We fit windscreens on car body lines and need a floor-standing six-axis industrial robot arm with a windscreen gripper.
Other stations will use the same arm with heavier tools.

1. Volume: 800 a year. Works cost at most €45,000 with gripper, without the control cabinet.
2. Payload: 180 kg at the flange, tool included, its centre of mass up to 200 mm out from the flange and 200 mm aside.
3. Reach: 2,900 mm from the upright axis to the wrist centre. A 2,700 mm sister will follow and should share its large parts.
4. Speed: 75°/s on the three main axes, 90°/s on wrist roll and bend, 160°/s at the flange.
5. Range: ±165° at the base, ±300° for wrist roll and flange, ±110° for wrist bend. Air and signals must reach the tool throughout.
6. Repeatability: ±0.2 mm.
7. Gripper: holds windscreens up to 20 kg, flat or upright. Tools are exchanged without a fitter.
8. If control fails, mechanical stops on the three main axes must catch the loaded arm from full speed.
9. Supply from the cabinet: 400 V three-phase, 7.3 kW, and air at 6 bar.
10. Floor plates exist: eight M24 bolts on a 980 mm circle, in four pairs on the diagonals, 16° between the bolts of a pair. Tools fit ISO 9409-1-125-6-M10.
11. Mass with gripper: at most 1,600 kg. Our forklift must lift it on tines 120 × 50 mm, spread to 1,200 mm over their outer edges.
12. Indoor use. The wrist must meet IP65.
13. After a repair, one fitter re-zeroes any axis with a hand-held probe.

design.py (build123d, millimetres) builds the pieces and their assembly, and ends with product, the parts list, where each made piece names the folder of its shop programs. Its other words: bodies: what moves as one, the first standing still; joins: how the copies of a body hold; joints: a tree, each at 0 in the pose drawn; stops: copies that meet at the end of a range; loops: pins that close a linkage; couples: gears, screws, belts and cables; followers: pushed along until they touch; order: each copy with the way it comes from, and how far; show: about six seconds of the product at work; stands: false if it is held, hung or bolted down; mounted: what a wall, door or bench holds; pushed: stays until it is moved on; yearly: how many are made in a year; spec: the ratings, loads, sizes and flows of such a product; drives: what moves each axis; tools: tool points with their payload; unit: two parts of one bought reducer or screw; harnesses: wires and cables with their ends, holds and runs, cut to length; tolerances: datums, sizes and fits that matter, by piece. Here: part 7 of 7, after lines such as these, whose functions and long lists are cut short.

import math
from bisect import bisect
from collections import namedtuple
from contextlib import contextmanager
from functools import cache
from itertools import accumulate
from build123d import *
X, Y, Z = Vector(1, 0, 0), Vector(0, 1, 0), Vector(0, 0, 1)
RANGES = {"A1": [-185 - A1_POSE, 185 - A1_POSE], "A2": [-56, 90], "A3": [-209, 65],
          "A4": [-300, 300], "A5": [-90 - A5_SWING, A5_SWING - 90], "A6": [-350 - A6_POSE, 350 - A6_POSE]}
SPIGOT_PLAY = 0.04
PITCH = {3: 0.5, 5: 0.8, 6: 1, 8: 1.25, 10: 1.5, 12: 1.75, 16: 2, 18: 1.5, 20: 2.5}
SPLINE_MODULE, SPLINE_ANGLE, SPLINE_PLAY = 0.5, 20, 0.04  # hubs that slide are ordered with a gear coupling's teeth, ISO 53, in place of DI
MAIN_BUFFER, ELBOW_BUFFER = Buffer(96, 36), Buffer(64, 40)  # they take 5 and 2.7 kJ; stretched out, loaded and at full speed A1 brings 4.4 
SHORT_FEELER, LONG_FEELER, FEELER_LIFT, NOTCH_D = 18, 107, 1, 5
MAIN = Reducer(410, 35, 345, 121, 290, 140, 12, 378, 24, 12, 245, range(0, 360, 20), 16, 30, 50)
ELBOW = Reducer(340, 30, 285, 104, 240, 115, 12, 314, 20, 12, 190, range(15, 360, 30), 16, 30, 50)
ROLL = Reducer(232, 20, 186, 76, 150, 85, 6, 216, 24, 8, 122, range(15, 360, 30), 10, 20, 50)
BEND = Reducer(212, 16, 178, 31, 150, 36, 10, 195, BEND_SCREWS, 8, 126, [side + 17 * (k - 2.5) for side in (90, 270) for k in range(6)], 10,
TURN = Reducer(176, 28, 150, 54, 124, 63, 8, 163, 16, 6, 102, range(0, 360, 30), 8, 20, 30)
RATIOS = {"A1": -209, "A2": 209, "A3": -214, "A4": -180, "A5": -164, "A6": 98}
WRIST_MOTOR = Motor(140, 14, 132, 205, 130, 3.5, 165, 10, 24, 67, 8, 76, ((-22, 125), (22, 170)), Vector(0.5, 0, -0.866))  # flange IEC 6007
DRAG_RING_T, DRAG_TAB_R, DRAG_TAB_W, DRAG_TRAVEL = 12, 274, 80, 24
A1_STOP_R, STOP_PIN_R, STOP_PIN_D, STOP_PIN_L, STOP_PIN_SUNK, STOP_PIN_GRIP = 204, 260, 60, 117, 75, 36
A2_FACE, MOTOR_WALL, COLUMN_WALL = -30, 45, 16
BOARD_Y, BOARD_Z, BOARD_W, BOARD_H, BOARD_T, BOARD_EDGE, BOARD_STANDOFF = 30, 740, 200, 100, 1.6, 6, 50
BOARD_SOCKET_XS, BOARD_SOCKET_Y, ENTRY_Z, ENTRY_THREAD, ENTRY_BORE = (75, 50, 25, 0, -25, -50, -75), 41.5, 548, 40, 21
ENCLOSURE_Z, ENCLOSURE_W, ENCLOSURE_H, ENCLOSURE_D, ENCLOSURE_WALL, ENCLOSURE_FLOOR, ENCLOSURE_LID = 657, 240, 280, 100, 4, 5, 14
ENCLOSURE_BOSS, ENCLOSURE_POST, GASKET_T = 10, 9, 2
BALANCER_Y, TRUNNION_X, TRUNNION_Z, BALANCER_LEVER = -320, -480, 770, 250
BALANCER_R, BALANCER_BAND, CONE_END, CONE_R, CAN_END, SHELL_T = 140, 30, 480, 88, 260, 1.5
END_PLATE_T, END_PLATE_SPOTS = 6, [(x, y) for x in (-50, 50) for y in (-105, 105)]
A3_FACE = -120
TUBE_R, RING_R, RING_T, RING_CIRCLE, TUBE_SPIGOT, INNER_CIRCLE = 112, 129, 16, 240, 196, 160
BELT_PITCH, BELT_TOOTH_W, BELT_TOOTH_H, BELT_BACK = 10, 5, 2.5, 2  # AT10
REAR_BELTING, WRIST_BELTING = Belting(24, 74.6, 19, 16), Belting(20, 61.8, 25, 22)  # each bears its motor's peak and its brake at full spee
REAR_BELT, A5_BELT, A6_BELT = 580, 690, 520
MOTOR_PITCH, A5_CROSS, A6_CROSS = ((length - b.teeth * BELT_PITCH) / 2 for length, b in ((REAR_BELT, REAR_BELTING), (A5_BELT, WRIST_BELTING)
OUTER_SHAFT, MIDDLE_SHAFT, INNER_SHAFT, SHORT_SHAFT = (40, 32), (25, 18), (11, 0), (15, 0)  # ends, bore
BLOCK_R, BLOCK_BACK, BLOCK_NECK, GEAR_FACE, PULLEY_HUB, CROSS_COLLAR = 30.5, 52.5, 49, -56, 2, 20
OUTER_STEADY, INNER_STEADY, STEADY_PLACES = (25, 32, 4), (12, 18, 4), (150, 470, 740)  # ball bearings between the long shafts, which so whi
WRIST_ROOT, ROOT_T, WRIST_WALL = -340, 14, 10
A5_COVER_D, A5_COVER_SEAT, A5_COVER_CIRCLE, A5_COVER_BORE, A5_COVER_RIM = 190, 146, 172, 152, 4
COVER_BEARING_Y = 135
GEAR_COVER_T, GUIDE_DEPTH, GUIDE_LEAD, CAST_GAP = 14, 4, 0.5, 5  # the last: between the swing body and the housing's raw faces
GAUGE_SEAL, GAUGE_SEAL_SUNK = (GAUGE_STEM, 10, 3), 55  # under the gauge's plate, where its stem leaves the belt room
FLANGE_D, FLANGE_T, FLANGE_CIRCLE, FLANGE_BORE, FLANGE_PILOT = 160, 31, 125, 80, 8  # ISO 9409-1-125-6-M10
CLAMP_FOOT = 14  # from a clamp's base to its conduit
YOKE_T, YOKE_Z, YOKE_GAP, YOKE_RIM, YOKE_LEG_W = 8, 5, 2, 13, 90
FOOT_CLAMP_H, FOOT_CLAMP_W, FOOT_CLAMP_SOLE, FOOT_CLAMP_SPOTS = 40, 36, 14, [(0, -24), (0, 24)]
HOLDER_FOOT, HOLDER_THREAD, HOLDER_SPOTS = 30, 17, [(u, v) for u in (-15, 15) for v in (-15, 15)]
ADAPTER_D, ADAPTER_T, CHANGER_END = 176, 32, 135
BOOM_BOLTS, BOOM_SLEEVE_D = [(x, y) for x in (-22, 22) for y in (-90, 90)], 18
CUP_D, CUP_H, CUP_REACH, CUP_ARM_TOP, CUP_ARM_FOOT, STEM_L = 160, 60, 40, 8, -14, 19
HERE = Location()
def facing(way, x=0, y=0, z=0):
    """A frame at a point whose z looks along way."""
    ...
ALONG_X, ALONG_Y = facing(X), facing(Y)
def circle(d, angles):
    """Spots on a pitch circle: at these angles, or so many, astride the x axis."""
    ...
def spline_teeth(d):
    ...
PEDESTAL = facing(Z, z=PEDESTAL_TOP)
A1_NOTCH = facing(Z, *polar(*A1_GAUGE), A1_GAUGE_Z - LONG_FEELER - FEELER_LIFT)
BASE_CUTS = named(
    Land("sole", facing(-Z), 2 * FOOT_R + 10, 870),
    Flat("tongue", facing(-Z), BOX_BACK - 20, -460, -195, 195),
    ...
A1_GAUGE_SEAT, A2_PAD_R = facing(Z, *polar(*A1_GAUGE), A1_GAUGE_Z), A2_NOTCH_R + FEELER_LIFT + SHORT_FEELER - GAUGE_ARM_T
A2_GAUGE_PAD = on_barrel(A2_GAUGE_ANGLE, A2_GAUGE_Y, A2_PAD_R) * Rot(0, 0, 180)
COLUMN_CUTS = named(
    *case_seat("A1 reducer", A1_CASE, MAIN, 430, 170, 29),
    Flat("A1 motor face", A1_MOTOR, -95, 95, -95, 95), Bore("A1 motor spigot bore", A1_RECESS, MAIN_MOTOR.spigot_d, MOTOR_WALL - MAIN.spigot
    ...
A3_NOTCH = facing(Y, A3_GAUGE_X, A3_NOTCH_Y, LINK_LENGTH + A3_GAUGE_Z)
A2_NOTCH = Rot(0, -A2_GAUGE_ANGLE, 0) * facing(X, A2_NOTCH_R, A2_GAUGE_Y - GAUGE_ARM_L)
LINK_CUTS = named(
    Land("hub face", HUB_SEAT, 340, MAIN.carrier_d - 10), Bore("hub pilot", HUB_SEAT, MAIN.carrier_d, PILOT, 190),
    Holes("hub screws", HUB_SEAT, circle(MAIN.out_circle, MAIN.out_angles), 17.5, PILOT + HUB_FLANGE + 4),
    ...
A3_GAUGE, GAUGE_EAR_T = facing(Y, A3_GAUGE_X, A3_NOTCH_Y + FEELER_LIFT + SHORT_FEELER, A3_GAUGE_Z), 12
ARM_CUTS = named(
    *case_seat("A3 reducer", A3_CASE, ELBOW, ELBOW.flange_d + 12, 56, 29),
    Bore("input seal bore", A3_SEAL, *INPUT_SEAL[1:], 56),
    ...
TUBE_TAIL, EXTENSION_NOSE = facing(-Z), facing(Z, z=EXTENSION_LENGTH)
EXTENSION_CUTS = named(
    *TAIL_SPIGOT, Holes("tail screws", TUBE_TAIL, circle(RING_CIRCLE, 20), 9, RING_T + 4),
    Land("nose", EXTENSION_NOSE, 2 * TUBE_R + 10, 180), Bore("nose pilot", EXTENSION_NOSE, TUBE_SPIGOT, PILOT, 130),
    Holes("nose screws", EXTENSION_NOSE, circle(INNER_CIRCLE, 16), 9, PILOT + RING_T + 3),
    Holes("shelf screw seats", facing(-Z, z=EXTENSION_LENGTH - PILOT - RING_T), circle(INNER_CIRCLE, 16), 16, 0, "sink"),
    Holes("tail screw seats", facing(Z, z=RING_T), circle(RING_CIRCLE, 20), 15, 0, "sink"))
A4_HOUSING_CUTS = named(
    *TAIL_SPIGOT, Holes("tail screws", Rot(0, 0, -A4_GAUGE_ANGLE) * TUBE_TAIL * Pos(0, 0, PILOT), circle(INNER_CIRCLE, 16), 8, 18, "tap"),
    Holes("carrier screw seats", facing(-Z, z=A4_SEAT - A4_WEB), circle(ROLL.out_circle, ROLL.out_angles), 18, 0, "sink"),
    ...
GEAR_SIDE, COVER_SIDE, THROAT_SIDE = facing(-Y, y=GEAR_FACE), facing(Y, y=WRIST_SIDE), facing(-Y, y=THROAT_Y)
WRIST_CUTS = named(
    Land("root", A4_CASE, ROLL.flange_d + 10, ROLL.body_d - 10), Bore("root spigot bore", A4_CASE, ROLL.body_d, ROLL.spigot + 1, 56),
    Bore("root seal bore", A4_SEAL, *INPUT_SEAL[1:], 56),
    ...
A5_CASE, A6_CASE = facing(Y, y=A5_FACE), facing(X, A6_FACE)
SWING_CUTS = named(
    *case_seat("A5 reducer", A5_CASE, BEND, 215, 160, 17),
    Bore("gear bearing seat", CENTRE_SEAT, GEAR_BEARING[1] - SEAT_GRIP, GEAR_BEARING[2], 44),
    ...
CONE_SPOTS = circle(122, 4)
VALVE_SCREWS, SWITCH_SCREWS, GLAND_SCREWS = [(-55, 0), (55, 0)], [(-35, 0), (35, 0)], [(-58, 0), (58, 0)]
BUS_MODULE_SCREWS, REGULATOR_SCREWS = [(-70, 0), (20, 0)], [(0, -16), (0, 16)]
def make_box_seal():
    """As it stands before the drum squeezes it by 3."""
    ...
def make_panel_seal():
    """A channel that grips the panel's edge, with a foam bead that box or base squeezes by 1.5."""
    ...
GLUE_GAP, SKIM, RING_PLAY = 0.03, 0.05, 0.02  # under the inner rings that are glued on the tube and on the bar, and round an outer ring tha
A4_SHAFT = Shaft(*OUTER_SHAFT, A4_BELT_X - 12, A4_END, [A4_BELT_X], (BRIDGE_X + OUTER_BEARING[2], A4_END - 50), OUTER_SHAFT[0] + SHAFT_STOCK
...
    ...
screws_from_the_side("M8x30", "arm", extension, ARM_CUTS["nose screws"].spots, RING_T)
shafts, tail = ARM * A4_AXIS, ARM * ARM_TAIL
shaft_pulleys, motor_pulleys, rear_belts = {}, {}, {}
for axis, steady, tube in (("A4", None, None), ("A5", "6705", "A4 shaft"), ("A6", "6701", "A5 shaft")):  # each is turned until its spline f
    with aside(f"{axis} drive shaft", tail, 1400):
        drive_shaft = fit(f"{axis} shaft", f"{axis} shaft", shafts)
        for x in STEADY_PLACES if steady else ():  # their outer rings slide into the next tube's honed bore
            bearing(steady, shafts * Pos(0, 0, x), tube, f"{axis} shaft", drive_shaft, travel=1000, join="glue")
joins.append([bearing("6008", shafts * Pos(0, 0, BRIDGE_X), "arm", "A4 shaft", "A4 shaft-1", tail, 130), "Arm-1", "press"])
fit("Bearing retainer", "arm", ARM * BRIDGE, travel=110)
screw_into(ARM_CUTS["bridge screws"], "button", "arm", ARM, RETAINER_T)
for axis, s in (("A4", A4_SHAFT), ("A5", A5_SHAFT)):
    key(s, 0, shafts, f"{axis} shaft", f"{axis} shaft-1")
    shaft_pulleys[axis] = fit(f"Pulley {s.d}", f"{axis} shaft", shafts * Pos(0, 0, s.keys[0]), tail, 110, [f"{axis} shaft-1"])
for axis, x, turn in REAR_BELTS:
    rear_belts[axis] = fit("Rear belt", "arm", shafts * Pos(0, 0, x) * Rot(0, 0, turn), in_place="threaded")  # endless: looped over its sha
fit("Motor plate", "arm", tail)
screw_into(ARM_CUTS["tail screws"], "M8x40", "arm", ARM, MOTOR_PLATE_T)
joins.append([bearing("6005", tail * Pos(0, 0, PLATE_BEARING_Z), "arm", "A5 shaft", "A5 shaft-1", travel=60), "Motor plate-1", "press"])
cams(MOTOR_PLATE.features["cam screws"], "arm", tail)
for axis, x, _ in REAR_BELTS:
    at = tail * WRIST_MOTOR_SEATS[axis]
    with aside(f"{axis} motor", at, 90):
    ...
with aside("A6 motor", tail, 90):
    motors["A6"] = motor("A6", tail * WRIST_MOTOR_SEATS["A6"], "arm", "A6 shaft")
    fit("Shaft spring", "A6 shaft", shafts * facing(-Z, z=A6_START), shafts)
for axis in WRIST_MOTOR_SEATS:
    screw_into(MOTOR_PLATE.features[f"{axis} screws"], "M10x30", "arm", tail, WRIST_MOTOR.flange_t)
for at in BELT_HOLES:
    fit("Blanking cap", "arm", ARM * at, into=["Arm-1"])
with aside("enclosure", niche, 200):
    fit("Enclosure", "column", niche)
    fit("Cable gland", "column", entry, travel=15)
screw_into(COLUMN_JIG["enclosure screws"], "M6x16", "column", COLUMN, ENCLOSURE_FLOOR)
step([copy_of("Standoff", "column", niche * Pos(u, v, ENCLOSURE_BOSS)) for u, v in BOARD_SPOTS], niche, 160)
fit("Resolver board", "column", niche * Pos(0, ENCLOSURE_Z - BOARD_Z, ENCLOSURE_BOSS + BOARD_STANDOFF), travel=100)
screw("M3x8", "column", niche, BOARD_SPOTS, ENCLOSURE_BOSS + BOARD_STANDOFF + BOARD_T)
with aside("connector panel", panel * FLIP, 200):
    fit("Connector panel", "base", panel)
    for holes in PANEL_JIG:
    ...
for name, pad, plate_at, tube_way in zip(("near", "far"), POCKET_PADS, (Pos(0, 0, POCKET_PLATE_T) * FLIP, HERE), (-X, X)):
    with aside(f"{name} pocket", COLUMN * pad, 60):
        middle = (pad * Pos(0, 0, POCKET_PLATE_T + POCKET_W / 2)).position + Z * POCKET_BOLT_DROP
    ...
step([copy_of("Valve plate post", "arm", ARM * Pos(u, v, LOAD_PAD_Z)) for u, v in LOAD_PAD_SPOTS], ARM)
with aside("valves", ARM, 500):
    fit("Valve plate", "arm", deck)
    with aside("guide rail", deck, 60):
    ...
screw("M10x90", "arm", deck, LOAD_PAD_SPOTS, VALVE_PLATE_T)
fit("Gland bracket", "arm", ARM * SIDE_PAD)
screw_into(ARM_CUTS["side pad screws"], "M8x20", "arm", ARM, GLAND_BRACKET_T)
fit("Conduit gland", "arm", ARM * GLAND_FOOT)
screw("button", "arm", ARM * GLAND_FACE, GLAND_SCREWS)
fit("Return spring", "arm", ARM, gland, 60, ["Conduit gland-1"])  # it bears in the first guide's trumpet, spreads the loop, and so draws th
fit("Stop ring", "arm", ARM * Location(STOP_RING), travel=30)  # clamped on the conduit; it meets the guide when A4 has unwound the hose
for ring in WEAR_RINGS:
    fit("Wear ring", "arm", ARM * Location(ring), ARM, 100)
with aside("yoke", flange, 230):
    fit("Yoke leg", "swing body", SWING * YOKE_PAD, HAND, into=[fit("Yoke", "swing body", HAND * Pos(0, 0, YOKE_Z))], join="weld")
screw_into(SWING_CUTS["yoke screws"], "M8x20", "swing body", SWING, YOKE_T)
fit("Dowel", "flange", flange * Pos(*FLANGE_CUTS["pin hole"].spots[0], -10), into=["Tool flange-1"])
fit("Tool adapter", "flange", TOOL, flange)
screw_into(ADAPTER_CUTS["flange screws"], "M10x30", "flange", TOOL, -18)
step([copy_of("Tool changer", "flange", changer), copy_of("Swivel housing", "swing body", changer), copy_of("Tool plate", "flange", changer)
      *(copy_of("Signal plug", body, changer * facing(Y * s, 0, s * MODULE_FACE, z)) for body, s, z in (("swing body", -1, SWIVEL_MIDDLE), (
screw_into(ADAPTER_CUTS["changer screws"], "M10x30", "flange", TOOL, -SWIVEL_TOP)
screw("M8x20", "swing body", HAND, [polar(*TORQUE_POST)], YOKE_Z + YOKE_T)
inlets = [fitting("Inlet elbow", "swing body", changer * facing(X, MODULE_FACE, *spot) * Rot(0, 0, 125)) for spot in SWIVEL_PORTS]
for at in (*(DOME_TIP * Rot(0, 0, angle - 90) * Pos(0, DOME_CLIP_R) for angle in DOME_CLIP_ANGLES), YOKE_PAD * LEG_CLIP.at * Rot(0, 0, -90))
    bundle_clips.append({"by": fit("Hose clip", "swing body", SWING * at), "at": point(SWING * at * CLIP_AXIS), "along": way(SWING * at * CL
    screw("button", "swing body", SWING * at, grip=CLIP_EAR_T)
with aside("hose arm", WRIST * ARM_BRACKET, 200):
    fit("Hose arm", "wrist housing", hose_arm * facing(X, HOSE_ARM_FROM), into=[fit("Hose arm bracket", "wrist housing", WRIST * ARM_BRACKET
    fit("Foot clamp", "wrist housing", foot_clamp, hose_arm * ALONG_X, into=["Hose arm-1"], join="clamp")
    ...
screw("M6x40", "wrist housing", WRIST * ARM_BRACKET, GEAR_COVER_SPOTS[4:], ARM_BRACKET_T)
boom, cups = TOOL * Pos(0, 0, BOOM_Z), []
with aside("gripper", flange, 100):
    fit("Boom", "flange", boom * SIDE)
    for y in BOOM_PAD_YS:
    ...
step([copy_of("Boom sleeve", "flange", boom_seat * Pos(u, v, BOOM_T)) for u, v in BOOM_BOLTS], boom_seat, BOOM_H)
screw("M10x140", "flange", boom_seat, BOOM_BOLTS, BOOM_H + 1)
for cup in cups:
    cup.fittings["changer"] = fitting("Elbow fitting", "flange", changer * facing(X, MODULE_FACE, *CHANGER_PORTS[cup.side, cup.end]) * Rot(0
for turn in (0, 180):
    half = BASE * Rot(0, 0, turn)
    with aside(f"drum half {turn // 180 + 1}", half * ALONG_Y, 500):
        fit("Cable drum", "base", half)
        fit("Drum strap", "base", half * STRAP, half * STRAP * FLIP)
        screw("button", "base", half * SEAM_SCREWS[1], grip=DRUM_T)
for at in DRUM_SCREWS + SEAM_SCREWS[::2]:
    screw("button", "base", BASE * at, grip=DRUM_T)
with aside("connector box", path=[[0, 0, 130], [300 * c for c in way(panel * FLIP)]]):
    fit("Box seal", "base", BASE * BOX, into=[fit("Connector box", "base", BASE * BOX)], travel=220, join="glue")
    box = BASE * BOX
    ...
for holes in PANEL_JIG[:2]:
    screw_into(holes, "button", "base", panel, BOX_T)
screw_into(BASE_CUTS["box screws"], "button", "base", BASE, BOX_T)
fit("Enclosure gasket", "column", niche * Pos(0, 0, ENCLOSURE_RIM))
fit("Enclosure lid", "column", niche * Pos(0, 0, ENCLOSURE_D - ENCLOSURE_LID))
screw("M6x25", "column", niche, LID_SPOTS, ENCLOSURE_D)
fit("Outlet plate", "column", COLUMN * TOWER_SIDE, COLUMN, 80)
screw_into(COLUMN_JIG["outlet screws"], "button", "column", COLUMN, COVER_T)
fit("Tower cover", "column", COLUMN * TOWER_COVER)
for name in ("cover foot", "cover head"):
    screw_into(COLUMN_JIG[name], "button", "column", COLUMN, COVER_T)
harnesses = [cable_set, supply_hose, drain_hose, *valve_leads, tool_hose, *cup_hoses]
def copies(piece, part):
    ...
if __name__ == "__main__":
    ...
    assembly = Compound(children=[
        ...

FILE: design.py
        *copies("Gauge seal", make_shaft_seal(*GAUGE_SEAL)),  # Gauge seal
        *copies("Cover O-ring", make_o_ring(A5_COVER_BORE)),  # Cover O-ring
        *copies("Stop buffer", make_stop_buffer(MAIN_BUFFER)),  # Stop buffer
        *copies("A3 stop buffer", make_stop_buffer(ELBOW_BUFFER)),  # A3 stop buffer
        *copies("Wrist buffer", make_wrist_buffer()),  # Wrist buffer
        *copies("Grease nipple", make_grease_nipple()),  # Grease nipple
        *copies("Drain fitting", make_drain_fitting()),  # Drain fitting
        *copies("Box seal", make_box_seal()),  # Box seal
        *copies("Panel seal", make_panel_seal()),  # Panel seal
        *copies("Root dowel", make_bush(0, 8, 20)),  # Root dowel
        *copies("Cover dowel", make_bush(0, 6, 20)),  # Cover dowel
        *copies("Dowel", make_bush(0, 10, 20)),  # Dowel
        *copies("Data socket", make_panel_port(26, 30)),  # Data socket
        *copies("Air coupling", make_panel_port(22, 48)),  # Air coupling
        *copies("Bus socket", make_panel_port(16, 22)),  # Bus socket
        *copies("Drain port", make_panel_port(20, 26)),  # Drain port
        *copies("Button screw M6x12 with thread lock", make_button_screw()),  # Button screw M6x12 with thread lock
        *copies("Low-head screw M8x30 with thread lock", make_low_head_screw()),  # Low-head screw M8x30 with thread lock
        *copies("Set screw with thread lock", make_set_screw()),  # Set screw with thread lock
        *copies("Lock nut M8", make_lock_nut()),  # Lock nut M8
        *copies("Clinch nut", make_clinch_nut()),  # Clinch nut
        *copies("Rivet nut", make_rivet_nut_nut()),  # Rivet nut
        *copies("Earth stud", make_earth_stud()),  # Earth stud
        *copies("Circlip", make_circlip()),  # Circlip
        *copies("Ring keeper", make_ring_keeper()),  # Ring keeper
        *copies("Balancer cylinder", make_balancer_cylinder()),  # Balancer cylinder
        *copies("Balancer rod", make_balancer_rod()),  # Balancer rod
        *copies("Accumulator", make_accumulator()),  # Accumulator
        *copies("Pressure gauge", make_pressure_gauge()),  # Pressure gauge
        *copies("Oil plug", make_oil_plug()),  # Oil plug
        *copies("Gauge cartridge", make_gauge_cartridge(SHORT_FEELER)),  # Gauge cartridge
        *copies("Long gauge cartridge", make_gauge_cartridge(LONG_FEELER)),  # Long gauge cartridge
        *copies("Standoff", make_standoff()),  # Standoff
        *copies("Enclosure", make_enclosure()),  # Enclosure
        *copies("Enclosure gasket", make_enclosure_gasket()),  # Enclosure gasket
        *copies("Enclosure lid", make_enclosure_lid()),  # Enclosure lid
        *copies("Cable gland", make_cable_gland()),  # Cable gland
        *copies("Blanking cap", make_blanking_cap()),  # Blanking cap
        *copies("Power socket", make_power_socket()),  # Power socket
        *copies("Spare housing", make_spare_housing()),  # Spare housing
        *copies("Housing cover", make_housing_cover()),  # Housing cover
        *copies("Capped coupling", make_capped_coupling()),  # Capped coupling
        *copies("Panel nut", make_panel_nut()),  # Panel nut
        *copies("Conduit clamp", make_conduit_clamp()),  # Conduit clamp
        *copies("Clamp sleeve", make_clamp_sleeve()),  # Clamp sleeve
        *copies("Tapped conduit clamp", make_conduit_clamp(tapped=True)),  # Tapped conduit clamp
        *copies("Hose guide", make_hose_guide()),  # Hose guide
        *copies("Hose end holder", make_hose_end_holder()),  # Hose end holder
        *copies("Hose clip", make_hose_clip()),  # Hose clip
        *copies("Hose band", make_hose_band()),  # Hose band
        *copies("Foot clamp", make_foot_clamp()),  # Foot clamp
        *copies("Wear ring", make_wear_ring()),  # Wear ring
        *copies("Conduit gland", make_conduit_gland()),  # Conduit gland
        *copies("Return spring", make_return_spring()),  # Return spring
        *copies("Stop ring", make_wear_ring()),  # Stop ring
        *copies("Valve terminal", make_valve_terminal()),  # Valve terminal
        *copies("Vacuum ejector", make_vacuum_ejector()),  # Vacuum ejector
        *copies("Solenoid valve", make_solenoid_valve()),  # Solenoid valve
        *copies("Vacuum switch", make_vacuum_switch()),  # Vacuum switch
        *copies("Display window", make_display_window()),  # Display window
        *copies("Bus module", make_bus_module()),  # Bus module
        *copies("Filter regulator", make_filter_regulator()),  # Filter regulator
        *copies("Filter bowl", make_filter_bowl()),  # Filter bowl
        *copies("Regulator gauge", make_regulator_gauge()),  # Regulator gauge
        *copies("Supply elbow", make_elbow_fitting(12)),  # Supply elbow
        *copies("Tool changer", make_tool_changer()),  # Tool changer
        *copies("Swivel housing", make_swivel_housing()),  # Swivel housing
        *copies("Tool plate", make_tool_plate()),  # Tool plate
        *copies("Inlet elbow", make_elbow_fitting(10)),  # Inlet elbow
        *copies("Signal plug", make_signal_plug()),  # Signal plug
        *copies("Tube plug", make_tube_plug()),  # Tube plug
        *copies("Tee clamp", make_tee_clamp()),  # Tee clamp
        *copies("Swivel arm", make_swivel_arm()),  # Swivel arm
        *copies("Swivel clamp", make_ball_clamp(-1)),  # Swivel clamp
        *copies("Swivel cap", make_ball_clamp(1)),  # Swivel cap
        *copies("Cup arm", make_cup_arm()),  # Cup arm
        *copies("Straight fitting", make_straight_fitting()),  # Straight fitting
        *copies("Plugged fitting", make_plugged_fitting()),  # Plugged fitting
        *copies("Valve fitting", make_straight_fitting(10, 10)),  # Valve fitting
        *copies("Cup stem", make_cup_stem()),  # Cup stem
        *copies("Suction cup", make_suction_cup()),  # Suction cup
        *copies("Elbow fitting", make_elbow_fitting()),  # Elbow fitting
        *copies("Cap screw M3x8", make_cap_screw(3, 8)),  # Cap screw M3x8
        *copies("Cap screw M5x16", make_cap_screw(5, 16)),  # Cap screw M5x16
        *copies("Cap screw M6x16 with thread lock", make_cap_screw(6, 16)),  # Cap screw M6x16 with thread lock
        *copies("Cap screw M6x25", make_cap_screw(6, 25)),  # Cap screw M6x25
        *copies("Cap screw M6x40", make_cap_screw(6, 40)),  # Cap screw M6x40
        *copies("Cap screw M8x20 with thread lock", make_cap_screw(8, 20)),  # Cap screw M8x20 with thread lock
        *copies("Cap screw M8x30", make_cap_screw(8, 30)),  # Cap screw M8x30
        *copies("Cap screw M8x25", make_cap_screw(8, 25)),  # Cap screw M8x25
        *copies("Cap screw M8x40", make_cap_screw(8, 40)),  # Cap screw M8x40
        *copies("Cap screw M8x80", make_cap_screw(8, 80)),  # Cap screw M8x80
        *copies("Cap screw M10x30", make_cap_screw(10, 30)),  # Cap screw M10x30
        *copies("Cap screw M10x90", make_cap_screw(10, 90)),  # Cap screw M10x90
        *copies("Cap screw M10x140", make_cap_screw(10, 140)),  # Cap screw M10x140
        *copies("Cap screw M12x35", make_cap_screw(12, 35)),  # Cap screw M12x35
        *copies("Cap screw M12x40", make_cap_screw(12, 40)),  # Cap screw M12x40
        *copies("Cap screw M12x55", make_cap_screw(12, 55)),  # Cap screw M12x55
        *copies("Cap screw M16x40", make_cap_screw(16, 40)),  # Cap screw M16x40
        *copies("Cap screw M16x60", make_cap_screw(16, 60)),  # Cap screw M16x60
    ])

# ======== Product ========
ORANGE, BLACK = "#e8661a paint", "#1b1b1d paint"
MADE = {
    "Base": ("ductile iron", ORANGE),
    "Cable drum": ("steel DC01", BLACK),
    "Drag ring": ("wear steel 450 HB", "blackened steel"),
    "Connector box": ("steel DC01", BLACK),
    "Connector panel": ("steel DC01", "zinc steel"),
    "Column": ("ductile iron", ORANGE),
    "Stop pin": ("alloy steel 42CrMo4", "blackened steel"),
    "Fork pocket": ("structural steel S355", "zinc steel"),
    "Tower cover": ("galvanised steel DX51D", "zinc steel"),
    "Guard strip": ("steel DC01", BLACK),
    "Zero plate": ("galvanised steel DX51D", "zinc steel"),
    "Resolver board": ("FR4", "green plastic"),
    "Link arm": ("ductile iron", ORANGE),
    "Balancer cone": ("steel DC01", BLACK),
    "Balancer can": ("steel DC01", BLACK),
    "Balancer end plate": ("mild steel S235", BLACK),
    "Trunnion block": ("steel C45", "blackened steel"),
    "Balancer pin": ("alloy steel 42CrMo4", "blackened steel"),
    "Arm": ("aluminium A356", ORANGE),
    "Motor plate": ("aluminium 6061-T6", ORANGE),
    "Arm extension": ("aluminium A356", ORANGE),
    "A4 housing": ("aluminium A356", ORANGE),
    "A4 shaft": ("alloy steel 42CrMo4", "steel"),
    "A5 shaft": ("alloy steel 42CrMo4", "steel"),
    "A6 shaft": ("alloy steel 42CrMo4", "steel"),
    "A5 cross shaft": ("alloy steel 42CrMo4", "steel"),
    "A6 cross shaft": ("alloy steel 42CrMo4", "steel"),
    "Centre shaft": ("alloy steel 42CrMo4", "steel"),
    "Wrist housing": ("aluminium A356", ORANGE),
    "A5 gear block": ("aluminium 6061-T6", "aluminium"),
    "Gear cover": ("structural steel S355", ORANGE),
    "A5 cover": ("aluminium 6061-T6", ORANGE),
    "Swing body": ("aluminium A356", ORANGE),
    "Tool flange": ("alloy steel 42CrMo4", "blackened steel"),
    "Valve plate": ("mild steel S235", "zinc steel"),
    "Valve plate post": ("aluminium 6061-T6", "aluminium"),
    "Hose arm": ("mild steel S235", "zinc steel"),
    "Tool adapter": ("aluminium 7075-T6", "aluminium"),
    "Boom": ("aluminium 6063-T6", "aluminium"),
    "Boom pad": ("aluminium 5052-H32", "aluminium"),
    "Tube saddle": ("aluminium 6061-T6", "aluminium"),
    "Tube cap": ("aluminium 6061-T6", "#45474d paint"),
    "Rail tube": ("aluminium 6063-T6", "aluminium"),
    "Front outrigger": ("aluminium 6063-T6", "#26272b paint"),
    "Rear outrigger": ("aluminium 6063-T6", "#26272b paint"),
    "Cable track": ("galvanised steel DX51D", "zinc steel"),
    "Drum strap": ("mild steel S235", "zinc steel"),
    "Boom sleeve": ("structural steel S355", "zinc steel"),
    "A6 gear block": ("aluminium 6061-T6", "aluminium"),
    "Drag dog": ("structural steel S355", "blackened steel"),
    "Pocket plate": ("structural steel S355", "zinc steel"),
    "Outlet plate": ("galvanised steel DX51D", "zinc steel"),
    "Gauge arm": ("aluminium 5052-H32", "aluminium"),
    "Gauge plate": ("aluminium 5052-H32", "aluminium"),
    "Belt cam": ("structural steel S355", "zinc steel"),
    "Bearing retainer": ("mild steel S235", "zinc steel"),
    "Gland bracket": ("mild steel S235", "zinc steel"),
    "Shaft spring": ("spring steel", "steel"),
    "Yoke": ("structural steel S355", "zinc steel"),
    "Yoke leg": ("structural steel S355", "zinc steel"),
    "Hose arm bracket": ("mild steel S235", "zinc steel"),
    "Guide rail": ("mild steel S235", "zinc steel"),
    "Holder bracket": ("mild steel S235", "zinc steel"),
    "A1 pointer": ("steel DC01", BLACK),
}


def bought(name, material, finish, grams, **more):
    return {"bought": name, "material": material, "finish": finish, "grams": grams, **more}


def threads(m, start, end, spots=((0, 0),), male=False, pitch=None):
    return [{"male": male, "d": m, "pitch": pitch or PITCH[m], "from": [u, v, start], "to": [u, v, end]} for u, v in spots]


def clamp_threads(screws):
    return [{"male": False, "d": 6, "pitch": PITCH[6], "from": point(at, z=-1), "to": point(at, z=-half)} for at, half in screws]


def air_ports(*faces, spots=((0, 0),)):
    return [{"male": False, "d": 10, "pitch": 1, "from": point(at, u, v), "to": point(at, u, v, -10)} for at in faces for u, v in spots]


def spline_name(kind, d):
    fit_class = f"bore {d - 3.2 * SPLINE_MODULE:g}, {SPLINE_PLAY} of backlash" if kind == "internal" else f"tips {d}"
    return f"{kind} involute spline (module {SPLINE_MODULE}, {spline_teeth(d)} teeth, standard {SPLINE_ANGLE} degree full-depth rack, no shift, {fit_class})"


def pulley_name(b, kind, bore):
    return f"timing pulley AT10, {b.teeth} teeth, {b.width} mm belt, {kind}, bored {bore} with keyway"


def reducer_pieces(kind, r, name, kg, finish):
    grams = {part: round(1000 * kg * share) for part, share in (("case", 0.32), ("carrier", 0.58), ("input", 0.03), ("bearing", 0.034), ("seal", 0.002), ("O-ring", 0.0002))}
    pieces = {part: bought(name, "steel", "steel", g) for part, g in grams.items()}
    pieces["case"]["finish"] = finish
    for part in ("seal", "O-ring"):
        pieces[part].update(material="rubber FKM", finish="black rubber")
    pieces["carrier"]["threads"] = threads(r.out_m, r.length, r.length - r.out_depth, circle(r.out_circle, r.out_angles))
    if r is MAIN:
        pieces["carrier"]["threads"] += threads(18, r.length, r.length - 12)
    if r is ROLL:
        pieces["case"]["threads"] = threads(r.case_m, 0, r.flange_t, circle(r.case_circle, r.case_angles))
    return {f"{kind} reducer {part}": piece for part, piece in pieces.items()}


def motor_pieces(kind, name, grams):
    looks = {"stator": ("steel", BLACK), **dict.fromkeys(("O-ring", "seal"), ("rubber FKM", "black rubber"))}
    return {f"{kind} motor {part}": bought(name, *looks.get(part, ("steel", "steel")), g) for part, g in grams.items()}


def hinge(name, on, moves, at, **more):
    return {"name": name, "type": "hinge", "on": on, "moves": moves, "at": point(at), "axis": way(at), **({"range": RANGES[name]} if name in RANGES else {}), **more}


def registers(*fits, faces=(), pins=None):
    """Tolerances of a piece. fits, its spigots and pilots: (frame of the face, diameter, height of a point on it, grade); faces: (a frame on it, plus or minus); pins: its dowel holes."""
    features = [{"at": point(at, d / 2, 0, z), "size": grade} for at, d, z, grade in fits]
    features += [{"at": point(pins.at, u + pins.d / 2, v, -5), "size": "H7", "position": 0.05} for u, v in (pins.spots if pins else ())]
    features += [{"at": point(at), "place": band} for at, band in faces]
    sole = point(fits[0][0], fits[0][1] / 2 + 3) if fits else point(pins.at * Pos(pins.spots[0]), pins.d)
    return {"general": "ISO 2768-mK", "datums": [sole, features[0]["at"]], "features": features}


def pilots(cuts, *names, grade="H8"):
    return [(cuts[name].at, cuts[name].d, -min(cuts[name].depth / 2, 4), grade) for name in names]


def seat(bore):
    return bore.at * Rot(0, 0, 90), bore.d, 4 - bore.depth, "JS7"


def shoulder(bore):
    """The floor of a mitre gear's bearing seat; the shim takes up what is left."""
    return bore.at * Pos(0, bore.d / 2 - 0.8, -bore.depth), 0.1


def gauge_face(at):
    """A cartridge's seat, or the face round its notch."""
    return at * Pos(5, 0), 0.15


def shaft_fits(s):
    """Ground journals, the seal's track and the honed bore."""
    features = [{"at": point(HERE, -j.r, 0, j.shoulder - 1.5 * j.inward), "size": "js5", "ra": 0.8} for j in journals(s) if not (s.splines and j.cone)]
    if s.track:
        features.append({"at": [-s.collar_d / 2, 0, sum(s.track) / 2], "size": "js6" if s.splines else "h11", "ra": 0.4})
    if s.bore:
        features.append({"at": [(s.bore + RING_PLAY) / 2, 0, STEADY_PLACES[1]], "size": "JS8", "ra": 0.8})
    return {"general": "ISO 2768-mK", "datums": [f["at"] for f in features[:2]], "features": features}


TAIL_REGISTER = (TUBE_TAIL, TUBE_SPIGOT - SPIGOT_PLAY, 2, "h8")
SWING_SEATS = [SWING_CUTS["gear bearing seat"], SWING_CUTS["pinion bearing seat"]]
BALANCER_UNIT = "hydropneumatic counterbalance cylinder 63/40 x 350 on trunnions, rod eye with spherical bearing, 110 bar, with two 1 l accumulators and gauge"
WRIST_MOTOR_UNIT = "AC servomotor 400 V, 2.9 kW, 11 N m, 30 N m peak, 3000 rpm, with 24 V brake 22 N m and resolver"
MITRE_UNIT = "mitre bevel gear module 2.5, 20 teeth, case-hardened and ground, marked with its mounting distance"
CLAMP_UNIT = "hinged conduit clamp, 56 mm, with a knurled steel sleeve in its foot"
CHANGER_UNIT = "swivel tool changer 200 kg, locked, with a rotary union for three air lines and a slip ring for five cores, 24 V 2 A"
CUP_UNIT = "bellows suction cup 160 mm, 1.5 folds, with nipple M10 x 1, 690 N"
SWIVEL_HEAD_UNIT = "swivel head for a 28 mm ball, with cup arm M10 x 1"
TERMINAL_UNIT = "fieldbus valve terminal, three solenoid valves, 24 V 6 W"
EJECTOR_UNIT = "compact vacuum ejector with vacuum switch and display, 24 V 2 W"
REGULATOR_UNIT = "compressed-air filter regulator, 0.5 to 8 bar, with bowl and gauge"
product = {
    "name": "Six-axis industrial robot arm, 180 kg payload, 2,900 mm reach, with windscreen gripper",
    "yearly": 800,  # of this version of the series
    "pieces": {
        **{name: {"folder": name.lower().replace(" ", "_"), "material": material, "finish": finish} for name, (material, finish) in MADE.items()},
        **reducer_pieces("Main", MAIN, "two-stage cycloidal reducer 209 to 1, 7000 N m, with angular-contact main bearings", 76, ORANGE),
        **reducer_pieces("Elbow", ELBOW, "two-stage cycloidal reducer 214 to 1, 4400 N m, with angular-contact main bearings", 46, BLACK),
        **reducer_pieces("Roll", ROLL, f"hollow cycloidal reducer 180 to 1, 1500 N m, with angular-contact main bearings, input with {spline_name('internal', OUTER_SHAFT[0])}", 15, ORANGE),
        **reducer_pieces("Bend", BEND, "flat hollow cycloidal reducer 164 to 1, 1350 N m, with angular-contact main bearings, keyed input 25 with a seal seat 28", 9, ORANGE),
        **reducer_pieces("Turn", TURN, f"two-stage cycloidal reducer 98 to 1, 800 N m, with angular-contact main bearings, input with {spline_name('external', MIDDLE_SHAFT[0])}", 9, ORANGE),
        **motor_pieces("Main", "AC servomotor 400 V, 6.5 kW, 30 N m, 100 N m peak, 3000 rpm, with 24 V brake 60 N m, resolver and an oil-tight FKM shaft seal",
                       {"stator": 16500, "rotor": 7500, "brake": 2200, "resolver": 200, "O-ring": 2, "seal": 14}),
        **motor_pieces("Wrist", f"{WRIST_MOTOR_UNIT}, keyed shaft 24 x 67", {"stator": 7500, "rotor": 3200, "brake": 1000, "resolver": 200}),
        **motor_pieces("A6", f"{WRIST_MOTOR_UNIT}, blind hollow shaft with {spline_name('internal', INNER_SHAFT[0])}", {"stator": 7500, "rotor": 3000, "brake": 1000, "resolver": 200}),
        "Mitre gear 15": bought(f"{MITRE_UNIT}, bore 15 with keyway", "case-hardening steel 16MnCr5", "steel", 190),
        **{f"Splined mitre gear {d}": bought(f"{MITRE_UNIT}, bore with {spline_name('internal', d)}", "case-hardening steel 16MnCr5", "steel", g) for d, g in ((11, 200), (25, 130))},
        "Gear shim": bought("ground shim ring 35 x 40, chosen from 0.2 to 0.8 thick in steps of 0.05", "spring steel", "steel", 1.1),
        **{piece: bought(pulley_name(b, "flanged", bore), "steel", "steel", g) for piece, b, bore, g in (
            ("Pulley 15", WRIST_BELTING, 15, 500), ("Wrist pulley 25", WRIST_BELTING, 25, 440), ("Pulley 25", REAR_BELTING, 25, 530), ("Pulley 40", REAR_BELTING, 40, 420))},
        "Plain pulley 15": bought(pulley_name(WRIST_BELTING, "chamfered", 15), "steel", "steel", 490),
        "Motor pulley": bought(f"{pulley_name(REAR_BELTING, 'plain', WRIST_MOTOR.shaft_d)}, tapped M5", "steel", "steel", 520,
                               threads=[{"male": False, "d": 5, "pitch": PITCH[5], "from": point(SET_SCREW_SEAT), "to": [0, REAR_BELTING.d / 2 - BELT_TOOTH_H, 0]}]),
        **{name: bought(f"timing belt AT10 GEN III, {BELT_PITCH} mm pitch, {b.width} wide, {length} long, endless steel cords", "polyurethane rubber", "#d8b040 plastic", round(length * b.width * 0.0073), flexible=True)
           for name, b, length in (("Rear belt", REAR_BELTING, REAR_BELT), ("A5 belt", WRIST_BELTING, A5_BELT), ("A6 belt", WRIST_BELTING, A6_BELT))},
        **{f"Bearing 6002 {ring}": bought("ball bearing 6002-2RS C3, sealed, 15 x 32 x 9", "bearing steel 100Cr6", "steel", g) for ring, g in (("inner", 10), ("outer", 20))},
        **{f"Bearing 6005 {ring}": bought("ball bearing 6005-2RS C3, sealed, 25 x 47 x 12", "bearing steel 100Cr6", "steel", g) for ring, g in (("inner", 28), ("outer", 52))},
        **{f"Bearing 3907 {ring}": bought("double-row angular-contact ball bearing 3907-2RS C3, sealed, 35 x 55 x 15", "bearing steel 100Cr6", "steel", g) for ring, g in (("inner", 40), ("outer", 70))},
        **{f"Bearing 6008 {ring}": bought("ball bearing 6008-2RS C3, sealed, 40 x 68 x 15", "bearing steel 100Cr6", "steel", g) for ring, g in (("inner", 70), ("outer", 120))},
        **{f"Bearing 6302 {ring}": bought("ball bearing 6302-2RS C3, sealed, 15 x 42 x 13", "bearing steel 100Cr6", "steel", g) for ring, g in (("inner", 27), ("outer", 55))},
        **{f"Bearing 6701 {ring}": bought("thin-section ball bearing 6701-2Z, greased for life, 13000 rpm, 12 x 18 x 4", "bearing steel 100Cr6", "steel", g) for ring, g in (("inner", 1), ("outer", 2.1))},
        **{f"Bearing 6705 {ring}": bought("thin-section ball bearing 6705-2Z, greased for life, 7000 rpm, 25 x 32 x 4", "bearing steel 100Cr6", "steel", g) for ring, g in (("inner", 2.5), ("outer", 4.6))},
        "Parallel key": bought("parallel key DIN6885 A 5 x 5 x 16, steel C45", "steel C45", "steel", 3),
        "Low parallel key": bought("low parallel key DIN6885-3 A 5 x 3 x 16, steel C45", "steel C45", "steel", 1.8),
        "Circlip": bought("bore circlip DIN 472 55 x 2, groove 58 x 2.15", "spring steel", "blackened steel", 9, flexible=True),
        "Trunnion bush": bought("wrapped composite bush 40 x 44 x 40", "steel", "steel", 80),
        "Ring keeper": bought("flanged steel spacer bush 8.4 x 16 x 15, flange 32", "steel", "zinc steel", 30),
        "Input seal": bought("rotary shaft seal 50 x 72 x 8, FKM", "rubber FKM", "black rubber", 30),
        "Centre seal": bought("rotary shaft seal 17 x 28 x 7, FKM", "rubber FKM", "black rubber", 5),
        "Bend seal": bought("rotary shaft seal 40 x 52 x 7, FKM", "rubber FKM", "black rubber", 12),
        "Block seal": bought("rotary shaft seal 12 x 18 x 3, FKM", "rubber FKM", "black rubber", 1),
        "Gauge seal": bought("lip seal 6 x 10 x 3, NBR", "rubber NBR", "black rubber", 0.3),
        "Box seal": bought("self-adhesive EPDM foam strip 12 x 10", "EPDM foam", "black rubber", 12),
        "Panel seal": bought("self-adhesive EPDM edge seal with foam bead, for 3 mm sheet", "EPDM foam", "black rubber", 8),
        "Cover O-ring": bought("O-ring 148 x 2, NBR", "rubber NBR", "black rubber", 2),
        "Stop buffer": bought("crush buffer 36 x 50 x 96 with steel foot and striker, 5 kJ at 120 kN over 42 mm", "steel", "#8a2a1c paint", 610),
        "A3 stop buffer": bought("crush buffer 40 x 50 x 64 with steel foot and striker, 2.7 kJ at 120 kN", "steel", "#8a2a1c paint", 520),
        "Wrist buffer": bought("rubber buffer 25 x 10 with M6 stud", "rubber NBR", "black rubber", 14, threads=threads(6, 0, -10, male=True)),
        "Root dowel": {"bought": "ISO2338 8x20"},
        "Cover dowel": {"bought": "ISO2338 6x20"},
        "Grease nipple": bought("grease nipple DIN 71412 A M6", "steel", "zinc steel", 3, threads=threads(6, 0, -5.5, male=True)),
        "Drain fitting": bought("straight fitting M18 x 1.5 for 12 mm hose, with a captive sealing ring", "brass", "nickel", 70, threads=threads(18, 0, -12, male=True)),
        "Dowel": {"bought": "ISO2338 10x20"},
        "Balancer cylinder": bought(BALANCER_UNIT, "steel", BLACK, 27000, threads=threads(8, -CAN_END, 18 - CAN_END, END_PLATE_SPOTS) + threads(6, CONE_END, CONE_END - 14, CONE_SPOTS)
                                    + threads(18, -BALANCER_BAND, 16 - BALANCER_BAND, ACCUMULATOR_SPOTS) + threads(10, -BALANCER_BAND, 12 - BALANCER_BAND, [GAUGE_SPOT])),
        "Balancer rod": bought(BALANCER_UNIT, "steel, nitrocarburised and polished", "blackened steel", 7000),
        "Accumulator": bought(BALANCER_UNIT, "steel", BLACK, 3500, threads=threads(18, 0, -14, male=True)),
        "Pressure gauge": bought(BALANCER_UNIT, "steel", "steel", 150, threads=threads(10, 0, -10, male=True)),
        "Oil plug": bought("screw plug DIN908 M18x1.5, steel, hexagon socket 8, with a captive sealing ring", "mild steel S235", "zinc steel", 32, threads=threads(18, 0, -12, male=True)),
        **{piece: bought(f"gauge cartridge M8 for the zeroing probe, sprung feeler reaching {reach}, with cap", "steel", "zinc steel", g, threads=threads(8, 0, -9, male=True))
           for piece, reach, g in (("Gauge cartridge", SHORT_FEELER, 30), ("Long gauge cartridge", LONG_FEELER, 50))},
        "Standoff": bought("hexagon standoff M3 x 50, male and female", "steel", "zinc steel", 12, threads=threads(3, 0, -6, male=True) + threads(3, BOARD_STANDOFF, BOARD_STANDOFF - 9)),
        "Enclosure": bought("die-cast aluminium enclosure 280 x 240 x 100, IP66, drilled to order", "aluminium", "#9a9da1 paint", 1900,
                            threads=threads(3, ENCLOSURE_BOSS, ENCLOSURE_BOSS - 8, BOARD_SPOTS) + threads(6, ENCLOSURE_RIM, ENCLOSURE_RIM - 14, LID_SPOTS) + threads(ENTRY_THREAD, 0, ENCLOSURE_FLOOR, [ENTRY_SPOT], pitch=1.5)),
        "Enclosure lid": bought("lid of the die-cast enclosure 280 x 240", "aluminium", "#9a9da1 paint", 840),
        "Enclosure gasket": bought("lid gasket of the die-cast enclosure 280 x 240", "rubber CR", "black rubber", 12),
        "Cable gland": bought("split EMC cable gland M40 x 1.5, IP66, with an insert for seven cables", "brass", "nickel", 190, threads=threads(ENTRY_THREAD, 0, -8, male=True, pitch=1.5)),
        "Blanking cap": bought("rubber blanking cap for a 92 hole", "rubber EPDM", "black rubber", 35),
        "Rating plate": bought("blank rating plate 100 x 60 x 1, anodised, self-adhesive", "aluminium", "aluminium", 16),
        "Power socket": bought("heavy-duty bulkhead socket, 36 poles, 600 V 25 A", "aluminium", "#9a9da1 paint", 260),
        **{piece: bought("empty heavy-duty bulkhead housing, size 16, with protective cover and locking levers", "aluminium", "#9a9da1 paint", g) for piece, g in (("Spare housing", 130), ("Housing cover", 120))},
        **{piece: bought(name, "brass", "nickel", g, threads=threads(20, 0, -16, male=True, pitch=1.5)) for piece, name, g in (
            ("Data socket", "M23 panel socket, 12 poles, M20 tail", 90), ("Air coupling", "bulkhead air coupling for 12 mm hose, M20 tail", 110), ("Bus socket", "M12 panel socket, 5 poles, M20 tail", 60),
            ("Drain port", "self-sealing oil drain coupling for 12 mm hose, M20 tail", 80), ("Capped coupling", "bulkhead air coupling with dust cap, M20 tail", 110))},
        "Panel nut": bought("lock nut M20 x 1.5", "brass", "nickel", 12, threads=threads(20, 0, 5, pitch=1.5)),
        "Conduit clamp": bought(CLAMP_UNIT, "PA6", "black plastic", 60),
        "Clamp sleeve": bought(CLAMP_UNIT, "steel", "zinc steel", 8),
        "Tapped conduit clamp": bought("hinged conduit clamp, 56 mm, with an M8 insert", "PA6", "black plastic", 70, threads=threads(8, 0, CLAMP_FOOT - 2)),
        "Hose guide": bought("hinged sliding guide with trumpets for a 76 mm conduit, four M6 brass inserts", "PA6", "black plastic", 450, threads=threads(6, 0, HOLDER_THREAD, HOLDER_SPOTS)),
        "Hose clip": bought("rubber-lined P-clip DIN 3016, 21 x 15, for M6", "steel", "black plastic", 14),

        "Hose end holder": bought("hinged conduit end clamp with ball sleeve, 76 mm, four M6 brass inserts", "PA6", "black plastic", 680, threads=threads(6, 0, HOLDER_THREAD, HOLDER_SPOTS)),
        "Conduit gland": bought("flanged conduit gland, 76 mm, with spring collar and brass inserts", "PA6", "black plastic", 220, threads=threads(6, 0, 6, GLAND_SCREWS)),
        "Return spring": bought("return spring for conduit 76, wire 4, free length 2400", "spring steel", "blackened steel", 1570, flexible=True),
        "Stop ring": bought("split wear ring for a 76 mm conduit, blue", "polyurethane rubber", "#2347c8 plastic", 95),
        "Wear ring": bought("split wear ring for a 76 mm conduit", "polyurethane rubber", "black plastic", 95),
        "Hose band": bought("worm-drive hose clip DIN 3017, 80 to 100, 12 wide", "stainless steel 304", "steel", 35),
        "Foot clamp": bought("foot clamp for a 30 mm tube, sole tapped M8", "aluminium", "aluminium", 190,
                             threads=clamp_threads(FOOT_CLAMP_SCREWS) + threads(8, -FOOT_CLAMP_H, FOOT_CLAMP_SOLE - FOOT_CLAMP_H, FOOT_CLAMP_SPOTS)),
        "Valve terminal": bought(TERMINAL_UNIT, "aluminium", "#4a4b4e paint", 1500, threads=threads(6, 0, 14, VALVE_SCREWS) + air_ports(*VALVE_PORTS)),
        "Solenoid valve": bought(TERMINAL_UNIT, "aluminium", "#8b8b80 paint", 200),
        "Vacuum ejector": bought(EJECTOR_UNIT, "aluminium", "#2a2b2e paint", 600, threads=threads(6, 0, 14, SWITCH_SCREWS) + air_ports(*EJECTOR_PORTS.values())),
        "Vacuum switch": bought(EJECTOR_UNIT, "PC-ABS", "#dcdde2 plastic", 95),
        "Display window": bought(EJECTOR_UNIT, "PC", "#6a3f6e plastic", 3),
        "Bus module": bought("fieldbus distribution box with M12 sockets, IP65, 24 V 1 W", "aluminium", "#9a9da1 paint", 520, threads=threads(6, 0, 14, BUS_MODULE_SCREWS)),
        "Filter regulator": bought(REGULATOR_UNIT, "aluminium", "#2a2b2e paint", 290, threads=threads(6, 0, 14, REGULATOR_SCREWS) + air_ports(*REGULATOR_PORTS, GAUGE_PORT)
                                   + [{"male": False, "d": BOWL_THREAD, "pitch": 1.5, "from": point(BOWL_SEAT), "to": point(BOWL_SEAT, z=-8)}]),
        "Filter bowl": bought(REGULATOR_UNIT, "aluminium", "#77776f paint", 90, threads=threads(BOWL_THREAD, 0, -8, male=True, pitch=1.5)),
        "Regulator gauge": bought(REGULATOR_UNIT, "steel", "steel", 60, threads=threads(10, 0, -8, male=True, pitch=1)),
        "Supply elbow": bought("swivel push-in elbow M10 x 1 for 12 mm hose", "brass", "nickel", 38, threads=threads(10, 0, -8, male=True, pitch=1)),
        "Tool changer": bought(CHANGER_UNIT, "aluminium", BLACK, 4600),
        "Swivel housing": bought(CHANGER_UNIT, "aluminium", "#35373b paint", 2100, threads=threads(8, ADAPTER_T + YOKE_Z, ADAPTER_T + YOKE_Z - 16, [POST_SPOT]) + air_ports(facing(X, MODULE_FACE), spots=SWIVEL_PORTS)),
        "Tool plate": bought(CHANGER_UNIT, "aluminium", BLACK, 3000, threads=threads(10, -CHANGER_H, 21 - CHANGER_H, BOOM_BOLTS) + air_ports(facing(X, MODULE_FACE), spots=CHANGER_PORTS.values())),
        "Inlet elbow": bought("swivel push-in elbow M10 x 1 for 10 mm hose", "brass", "brass", 30, threads=threads(10, 0, -8, male=True, pitch=1)),
        "Signal plug": bought(CHANGER_UNIT, "PA6", "#d0201c plastic", 40),
        "Tube plug": bought("ribbed end plug for a 40 x 3 tube", "PE", "black plastic", 6),
        "Tee clamp": bought("gripper tube clamp, tee 40 / 30", "aluminium", "aluminium", 330, threads=clamp_threads(TEE_SCREWS)),
        "Swivel arm": bought("angled swivel arm with a 28 mm ball, for a 30 mm tube", "aluminium", "aluminium", 190, threads=clamp_threads(SWIVEL_ARM_SCREWS)),
        "Swivel clamp": bought(SWIVEL_HEAD_UNIT, "steel", "blackened steel", 125, threads=clamp_threads(BALL_CLAMP_SCREWS)),
        "Swivel cap": bought(SWIVEL_HEAD_UNIT, "steel", "blackened steel", 125),
        "Cup arm": bought(SWIVEL_HEAD_UNIT, "aluminium", "aluminium", 45, threads=threads(10, CUP_ARM_FOOT, CUP_ARM_TOP, [(CUP_REACH, 0)], pitch=1)),
        "Cup stem": bought(CUP_UNIT, "brass", "brass", 50, threads=threads(10, STEM_L, STEM_L + 10, male=True, pitch=1)),
        "Straight fitting": bought("push-in fitting M8 for 8 mm hose", "brass", "nickel", 12, threads=threads(8, 0, -8, male=True)),
        "Plugged fitting": bought("push-in fitting M8 for 8 mm hose, with blanking plug", "brass", "nickel", 14, threads=threads(8, 0, -8, male=True)),
        "Valve fitting": bought("push-in fitting M10 x 1 for 10 mm hose", "brass", "nickel", 18, threads=threads(10, 0, -8, male=True, pitch=1)),
        "Elbow fitting": bought("swivel push-in elbow M10 x 1 for 8 mm hose", "brass", "nickel", 18, threads=threads(10, 0, -8, male=True, pitch=1)),
        "Suction cup": bought(CUP_UNIT, "rubber NBR", "#1f2f8f plastic", 200),
        "Earth stud": bought("earth stud M8 with collar, toothed washer and nut", "brass", "brass", 25, threads=threads(8, 0, -12, male=True)),
        "Clinch nut": bought("self-clinching nut M6, knurled shank 2.3", "steel", "zinc steel", 3, threads=threads(6, -2.3, 4)),
        "Rivet nut": bought("blind rivet nut M6, flat head, sheet 3-5.5, steel", "zinc steel", "zinc steel", 4.7, threads=threads(6, -10, -16.5)),
        "Lock nut M8": {"bought": "ISO7040 M8"},
        "Low-head screw M8x30 with thread lock": bought("low-head socket screw DIN 7984 M8x30, 8.8", "steel", "blackened steel", 14, threads=threads(8, 0, -30, male=True)),
        "Set screw with thread lock": {"bought": "ISO4026 M5x12"},
        "Button screw M6x12 with thread lock": {"bought": "ISO7380 M6x12"},
        **{piece: {"bought": "ISO4762 " + piece.split()[2]} for piece in places if piece.startswith("Cap screw")}},
    "bodies": bodies,
    "joins": joins,
    "joints": [
        hinge("A1", "base", "column", COLUMN), hinge("A2", "column", "link arm", LINK * facing(Y, y=A2_FACE - 50)), hinge("A3", "link arm", "arm", ARM * facing(Y, y=A3_FACE - 45)),
        hinge("A4", "arm", "wrist housing", WRIST * facing(X, WRIST_ROOT - 30)), hinge("A5", "wrist housing", "swing body", WRIST * A5_CASE),
        hinge("A6", "swing body", "flange", TOOL * Pos(0, 0, 60)),
        hinge("drag ring", "base", "drag ring", BASE * PEDESTAL, range=[-DRAG_TRAVEL, DRAG_TRAVEL]),
        hinge("balancer", "column", "balancer", BALANCER * ALONG_X),
        {"name": "balancer rod", "type": "slide", "on": "balancer", "moves": "balancer rod", "at": point(BALANCER, z=CONE_END), "axis": way(BALANCER), "range": list(BALANCER_TRAVEL)},
        *(hinge(f"{axis} rotor", on, f"{axis} rotor", motors[axis]["at"]) for axis, on in (("A1", "column"), ("A2", "column"), ("A3", "arm"), ("A4", "arm"), ("A5", "arm"))),
        hinge("A4 shaft", "arm", "A4 shaft", shafts),
        *(hinge(f"{axis} shaft", "wrist housing", f"{axis} shaft", WRIST * facing(-X, -cross)) for axis, cross in (("A5", A5_CROSS), ("A6", A6_CROSS))),
        *(hinge(f"{axis} cross shaft", "wrist housing", f"{axis} cross shaft", WRIST * facing(Y, -cross)) for axis, cross in (("A5", A5_CROSS), ("A6", A6_CROSS))),
        hinge("A5 input", "wrist housing", "A5 input", a5_axis),
        hinge("centre shaft", "swing body", "centre shaft", a5_axis), hinge("A6 input", "swing body", "A6 input", SWING * ALONG_X)],
    "loops": [{"between": ["balancer rod", "link arm"], "at": point(LINK, -BALANCER_LEVER, BALANCER_Y), "axis": way(LINK, 0, 1, 0)}],
    "followers": [{"joint": "drag ring", "between": ["Drag dog-1", "Stop pin-1"], "pushed": True}],
    "stops": [{"joint": "drag ring", "at": s * DRAG_TRAVEL, "between": ["Drag dog-1", buffer]} for s, buffer in ((-1, "Stop buffer-1"), (1, "Stop buffer-2"))],
    "couples": [  # a turn of A4 also turns the inputs of A5 and A6 once, and a turn of A5 that of A6; the controller makes up for it
        *({"follows": follower, "drive": axis, "ratio": RATIOS[axis], "between": [gears[axis]["input"], gears[axis]["case" if axis in ("A4", "A5") else "carrier"]], "unit": True}
          for axis, follower in (("A1", "A1 rotor"), ("A2", "A2 rotor"), ("A3", "A3 rotor"), ("A4", "A4 shaft"), ("A5", "A5 input"), ("A6", "A6 input"))),
        {"follows": "centre shaft", "drive": "A6 input", "ratio": 1, "between": [centre_gear, a6_gear]},
        {"follows": "A5 cross shaft", "drive": "A5 input", "between": [cross_pulleys["A5"], a5_pulley], "belt": belts["A5"]},
        {"follows": "A6 cross shaft", "drive": "centre shaft", "between": [cross_pulleys["A6"], a6_pulley], "belt": belts["A6"]},
        *({"follows": f"{axis} shaft", "drive": f"{axis} cross shaft", "ratio": -1, "between": [pinions[axis], cross_gears[axis]]} for axis in pinions),
        *({"follows": f"{axis} rotor", "drive": f"{axis} shaft", "between": [motor_pulleys[axis], shaft_pulleys[axis]], "belt": rear_belts[axis]} for axis in rear_belts)],
    "drives": [{"joint": axis, "by": [motors[axis]["stator"], motors[axis]["rotor"]], "rated": rated, "peak": peak, "speed": speed, "brake": True, **more}
               for axis, rated, peak, speed, more in (("A1", 5300, 13000, 86, {}), ("A2", 5300, 17000, 84, {}), ("A3", 4400, 11000, 84, {}), ("A4", 1500, 3000, 100, {}),
                                                      ("A5", 1350, 2600, 110, {"with": "A4"}), ("A6", 800, 1500, 184, {"with": "A4"}))],  # A6 also with A5
    "tools": [{"on": "Tool flange-1", "at": point(TOOL), "payload_kg": 180}],
    "harnesses": harnesses,
    "tolerances": {
        "Base": registers(*pilots(BASE_CUTS, "carrier pilot"), faces=[gauge_face(A1_NOTCH)]),
        "Column": registers(*pilots(COLUMN_CUTS, "A1 reducer spigot bore", "A2 reducer spigot bore", "A1 motor spigot bore", "A2 motor spigot bore", "stop pin seat"),
                            faces=[gauge_face(A1_GAUGE_SEAT), gauge_face(A2_GAUGE_PAD)]),
        "Link arm": registers(*pilots(LINK_CUTS, "hub pilot", "head pilot", "balancer pin bore"), faces=[gauge_face(A2_NOTCH), gauge_face(A3_NOTCH)]),
        "Arm": registers(*pilots(ARM_CUTS, "A3 reducer spigot bore", "nose pilot", "A3 motor spigot bore", "input seal bore"), seat(ARM_CUTS["shaft bearing seat"]), faces=[gauge_face(A3_GAUGE)]),
        "Arm extension": registers(TAIL_REGISTER, *pilots(EXTENSION_CUTS, "nose pilot")),
        "A4 housing": registers(TAIL_REGISTER, *pilots(A4_HOUSING_CUTS, "carrier pilot")),
        "Wrist housing": registers(*pilots(WRIST_CUTS, "root spigot bore", "root seal bore", "carrier pilot", "cover bore"), faces=[(GEAR_SIDE * Pos(-222, 45), 0.05)], pins=WRIST_CUTS["gear cover dowels"]),
        "Swing body": registers(*pilots(SWING_CUTS, "A5 reducer spigot bore", "A6 reducer spigot bore"), *map(seat, SWING_SEATS), faces=map(shoulder, SWING_SEATS)),
        "A5 cover": registers((facing(-Z, z=A5_COVER_SEAT), 2 * COVER_SPIGOT_R, 1, "h7"), (facing(-Z, z=COVER_BEARING_Y), 2 * SMALL_SEAT_R, -4, "JS7")),
        "Gear cover": registers(faces=[(GUIDE_FLOOR * Pos(-A5_CROSS, 0), 0.03), *((GUIDE_FLOOR * Pos(-A5_CROSS, side * BLOCK_R, GUIDE_DEPTH / 2), 0.02) for side in (-1, 1))], pins=GEAR_COVER.features["dowel holes"]),
        **{f"{axis} gear block": registers(*(seat(block.features[f"{name} seat"]) for name in ("cross bearing", "cross gear", "pinion bearing")), *pilots(block.features, *["nose seal bore"] * (axis == "A5")),
                                           faces=[*(shoulder(block.features[f"{name} seat"]) for name in ("cross gear", "pinion bearing")), (BLOCK_FOOT * Pos(-BLOCK_R - 3, 10), 0.03),
                                                  *((Pos(-BLOCK_R, side * BLOCK_HALF, GEAR_FACE), 0.02) for side in (-1, 1))]) for axis, block in GEAR_BLOCKS.items()},
        "Motor plate": registers(*pilots(MOTOR_PLATE.features, "A6 spigot bore"), seat(MOTOR_PLATE.features["shaft bearing seat"])),
        "Tool flange": registers((HERE, FLANGE_BORE, -4, "H7"), (HERE, FLANGE_D, -4, "h8"), (HERE, TURN.carrier_d, 4 - FLANGE_T, "H8")),
        "Tool adapter": registers((HERE, 2 * ADAPTER_SPIGOT_R, 2, "h7")),

        "Trunnion block": registers(*pilots(TRUNNION_BLOCK.features, "bush seat", grade="H7")),
        "Balancer pin": registers((HERE, 2 * PIN_R, -PIN_L / 2, "h7")),
        "Stop pin": {"general": "ISO 2768-mK", "features": [{"at": [(STOP_PIN_D - SPIGOT_PLAY) / 2, 0, 0], "size": "h8"}]},
        **{name: shaft_fits(s) for name, s in (("A4 shaft", A4_SHAFT), ("A5 shaft", A5_SHAFT), ("A6 shaft", A6_SHAFT), ("A5 cross shaft", A5_CROSS_SHAFT),
                                               ("A6 cross shaft", A6_CROSS_SHAFT), ("Centre shaft", CENTRE_SHAFT))}},
    "order": order,
    "stands": False,
    "mounted": ["Base-1"],
    "show": [
        {"move": {"A2": 28, "A3": 2, "A5": -30}, "seconds": 1.2},
        {"move": {"A2": 0, "A3": -8, "A5": 8}, "seconds": 1},
        {"move": {"A1": -75, "A2": -20, "A3": 12, "A4": 25, "A5": -25, "A6": 40}, "seconds": 1.5},
        {"move": {"A1": -90, "A2": 55, "A3": -62, "A4": 0, "A5": -45, "A6": -12}, "seconds": 1.5},
        {"move": {"A1": 0, "A2": 0, "A3": 0, "A4": 0, "A5": 0, "A6": 0}, "seconds": 1.6}],
    "spec": {"grams": 1_345_000,  # 1,277 kg for the robot, and an estimated 68 kg for gripper, valves and hoses
             "volts": 400, "watts": 7300, "mates": [["Tool flange-1", "PCD 125"]],
             "flows": [{"of": "air", "bar": 0.6, "in": point(cup.at, z=-4), "out": point(cup.fittings["cup"][1], z=-2), "bore": 4} for cup in cups]}}  # 0.6 bar of vacuum
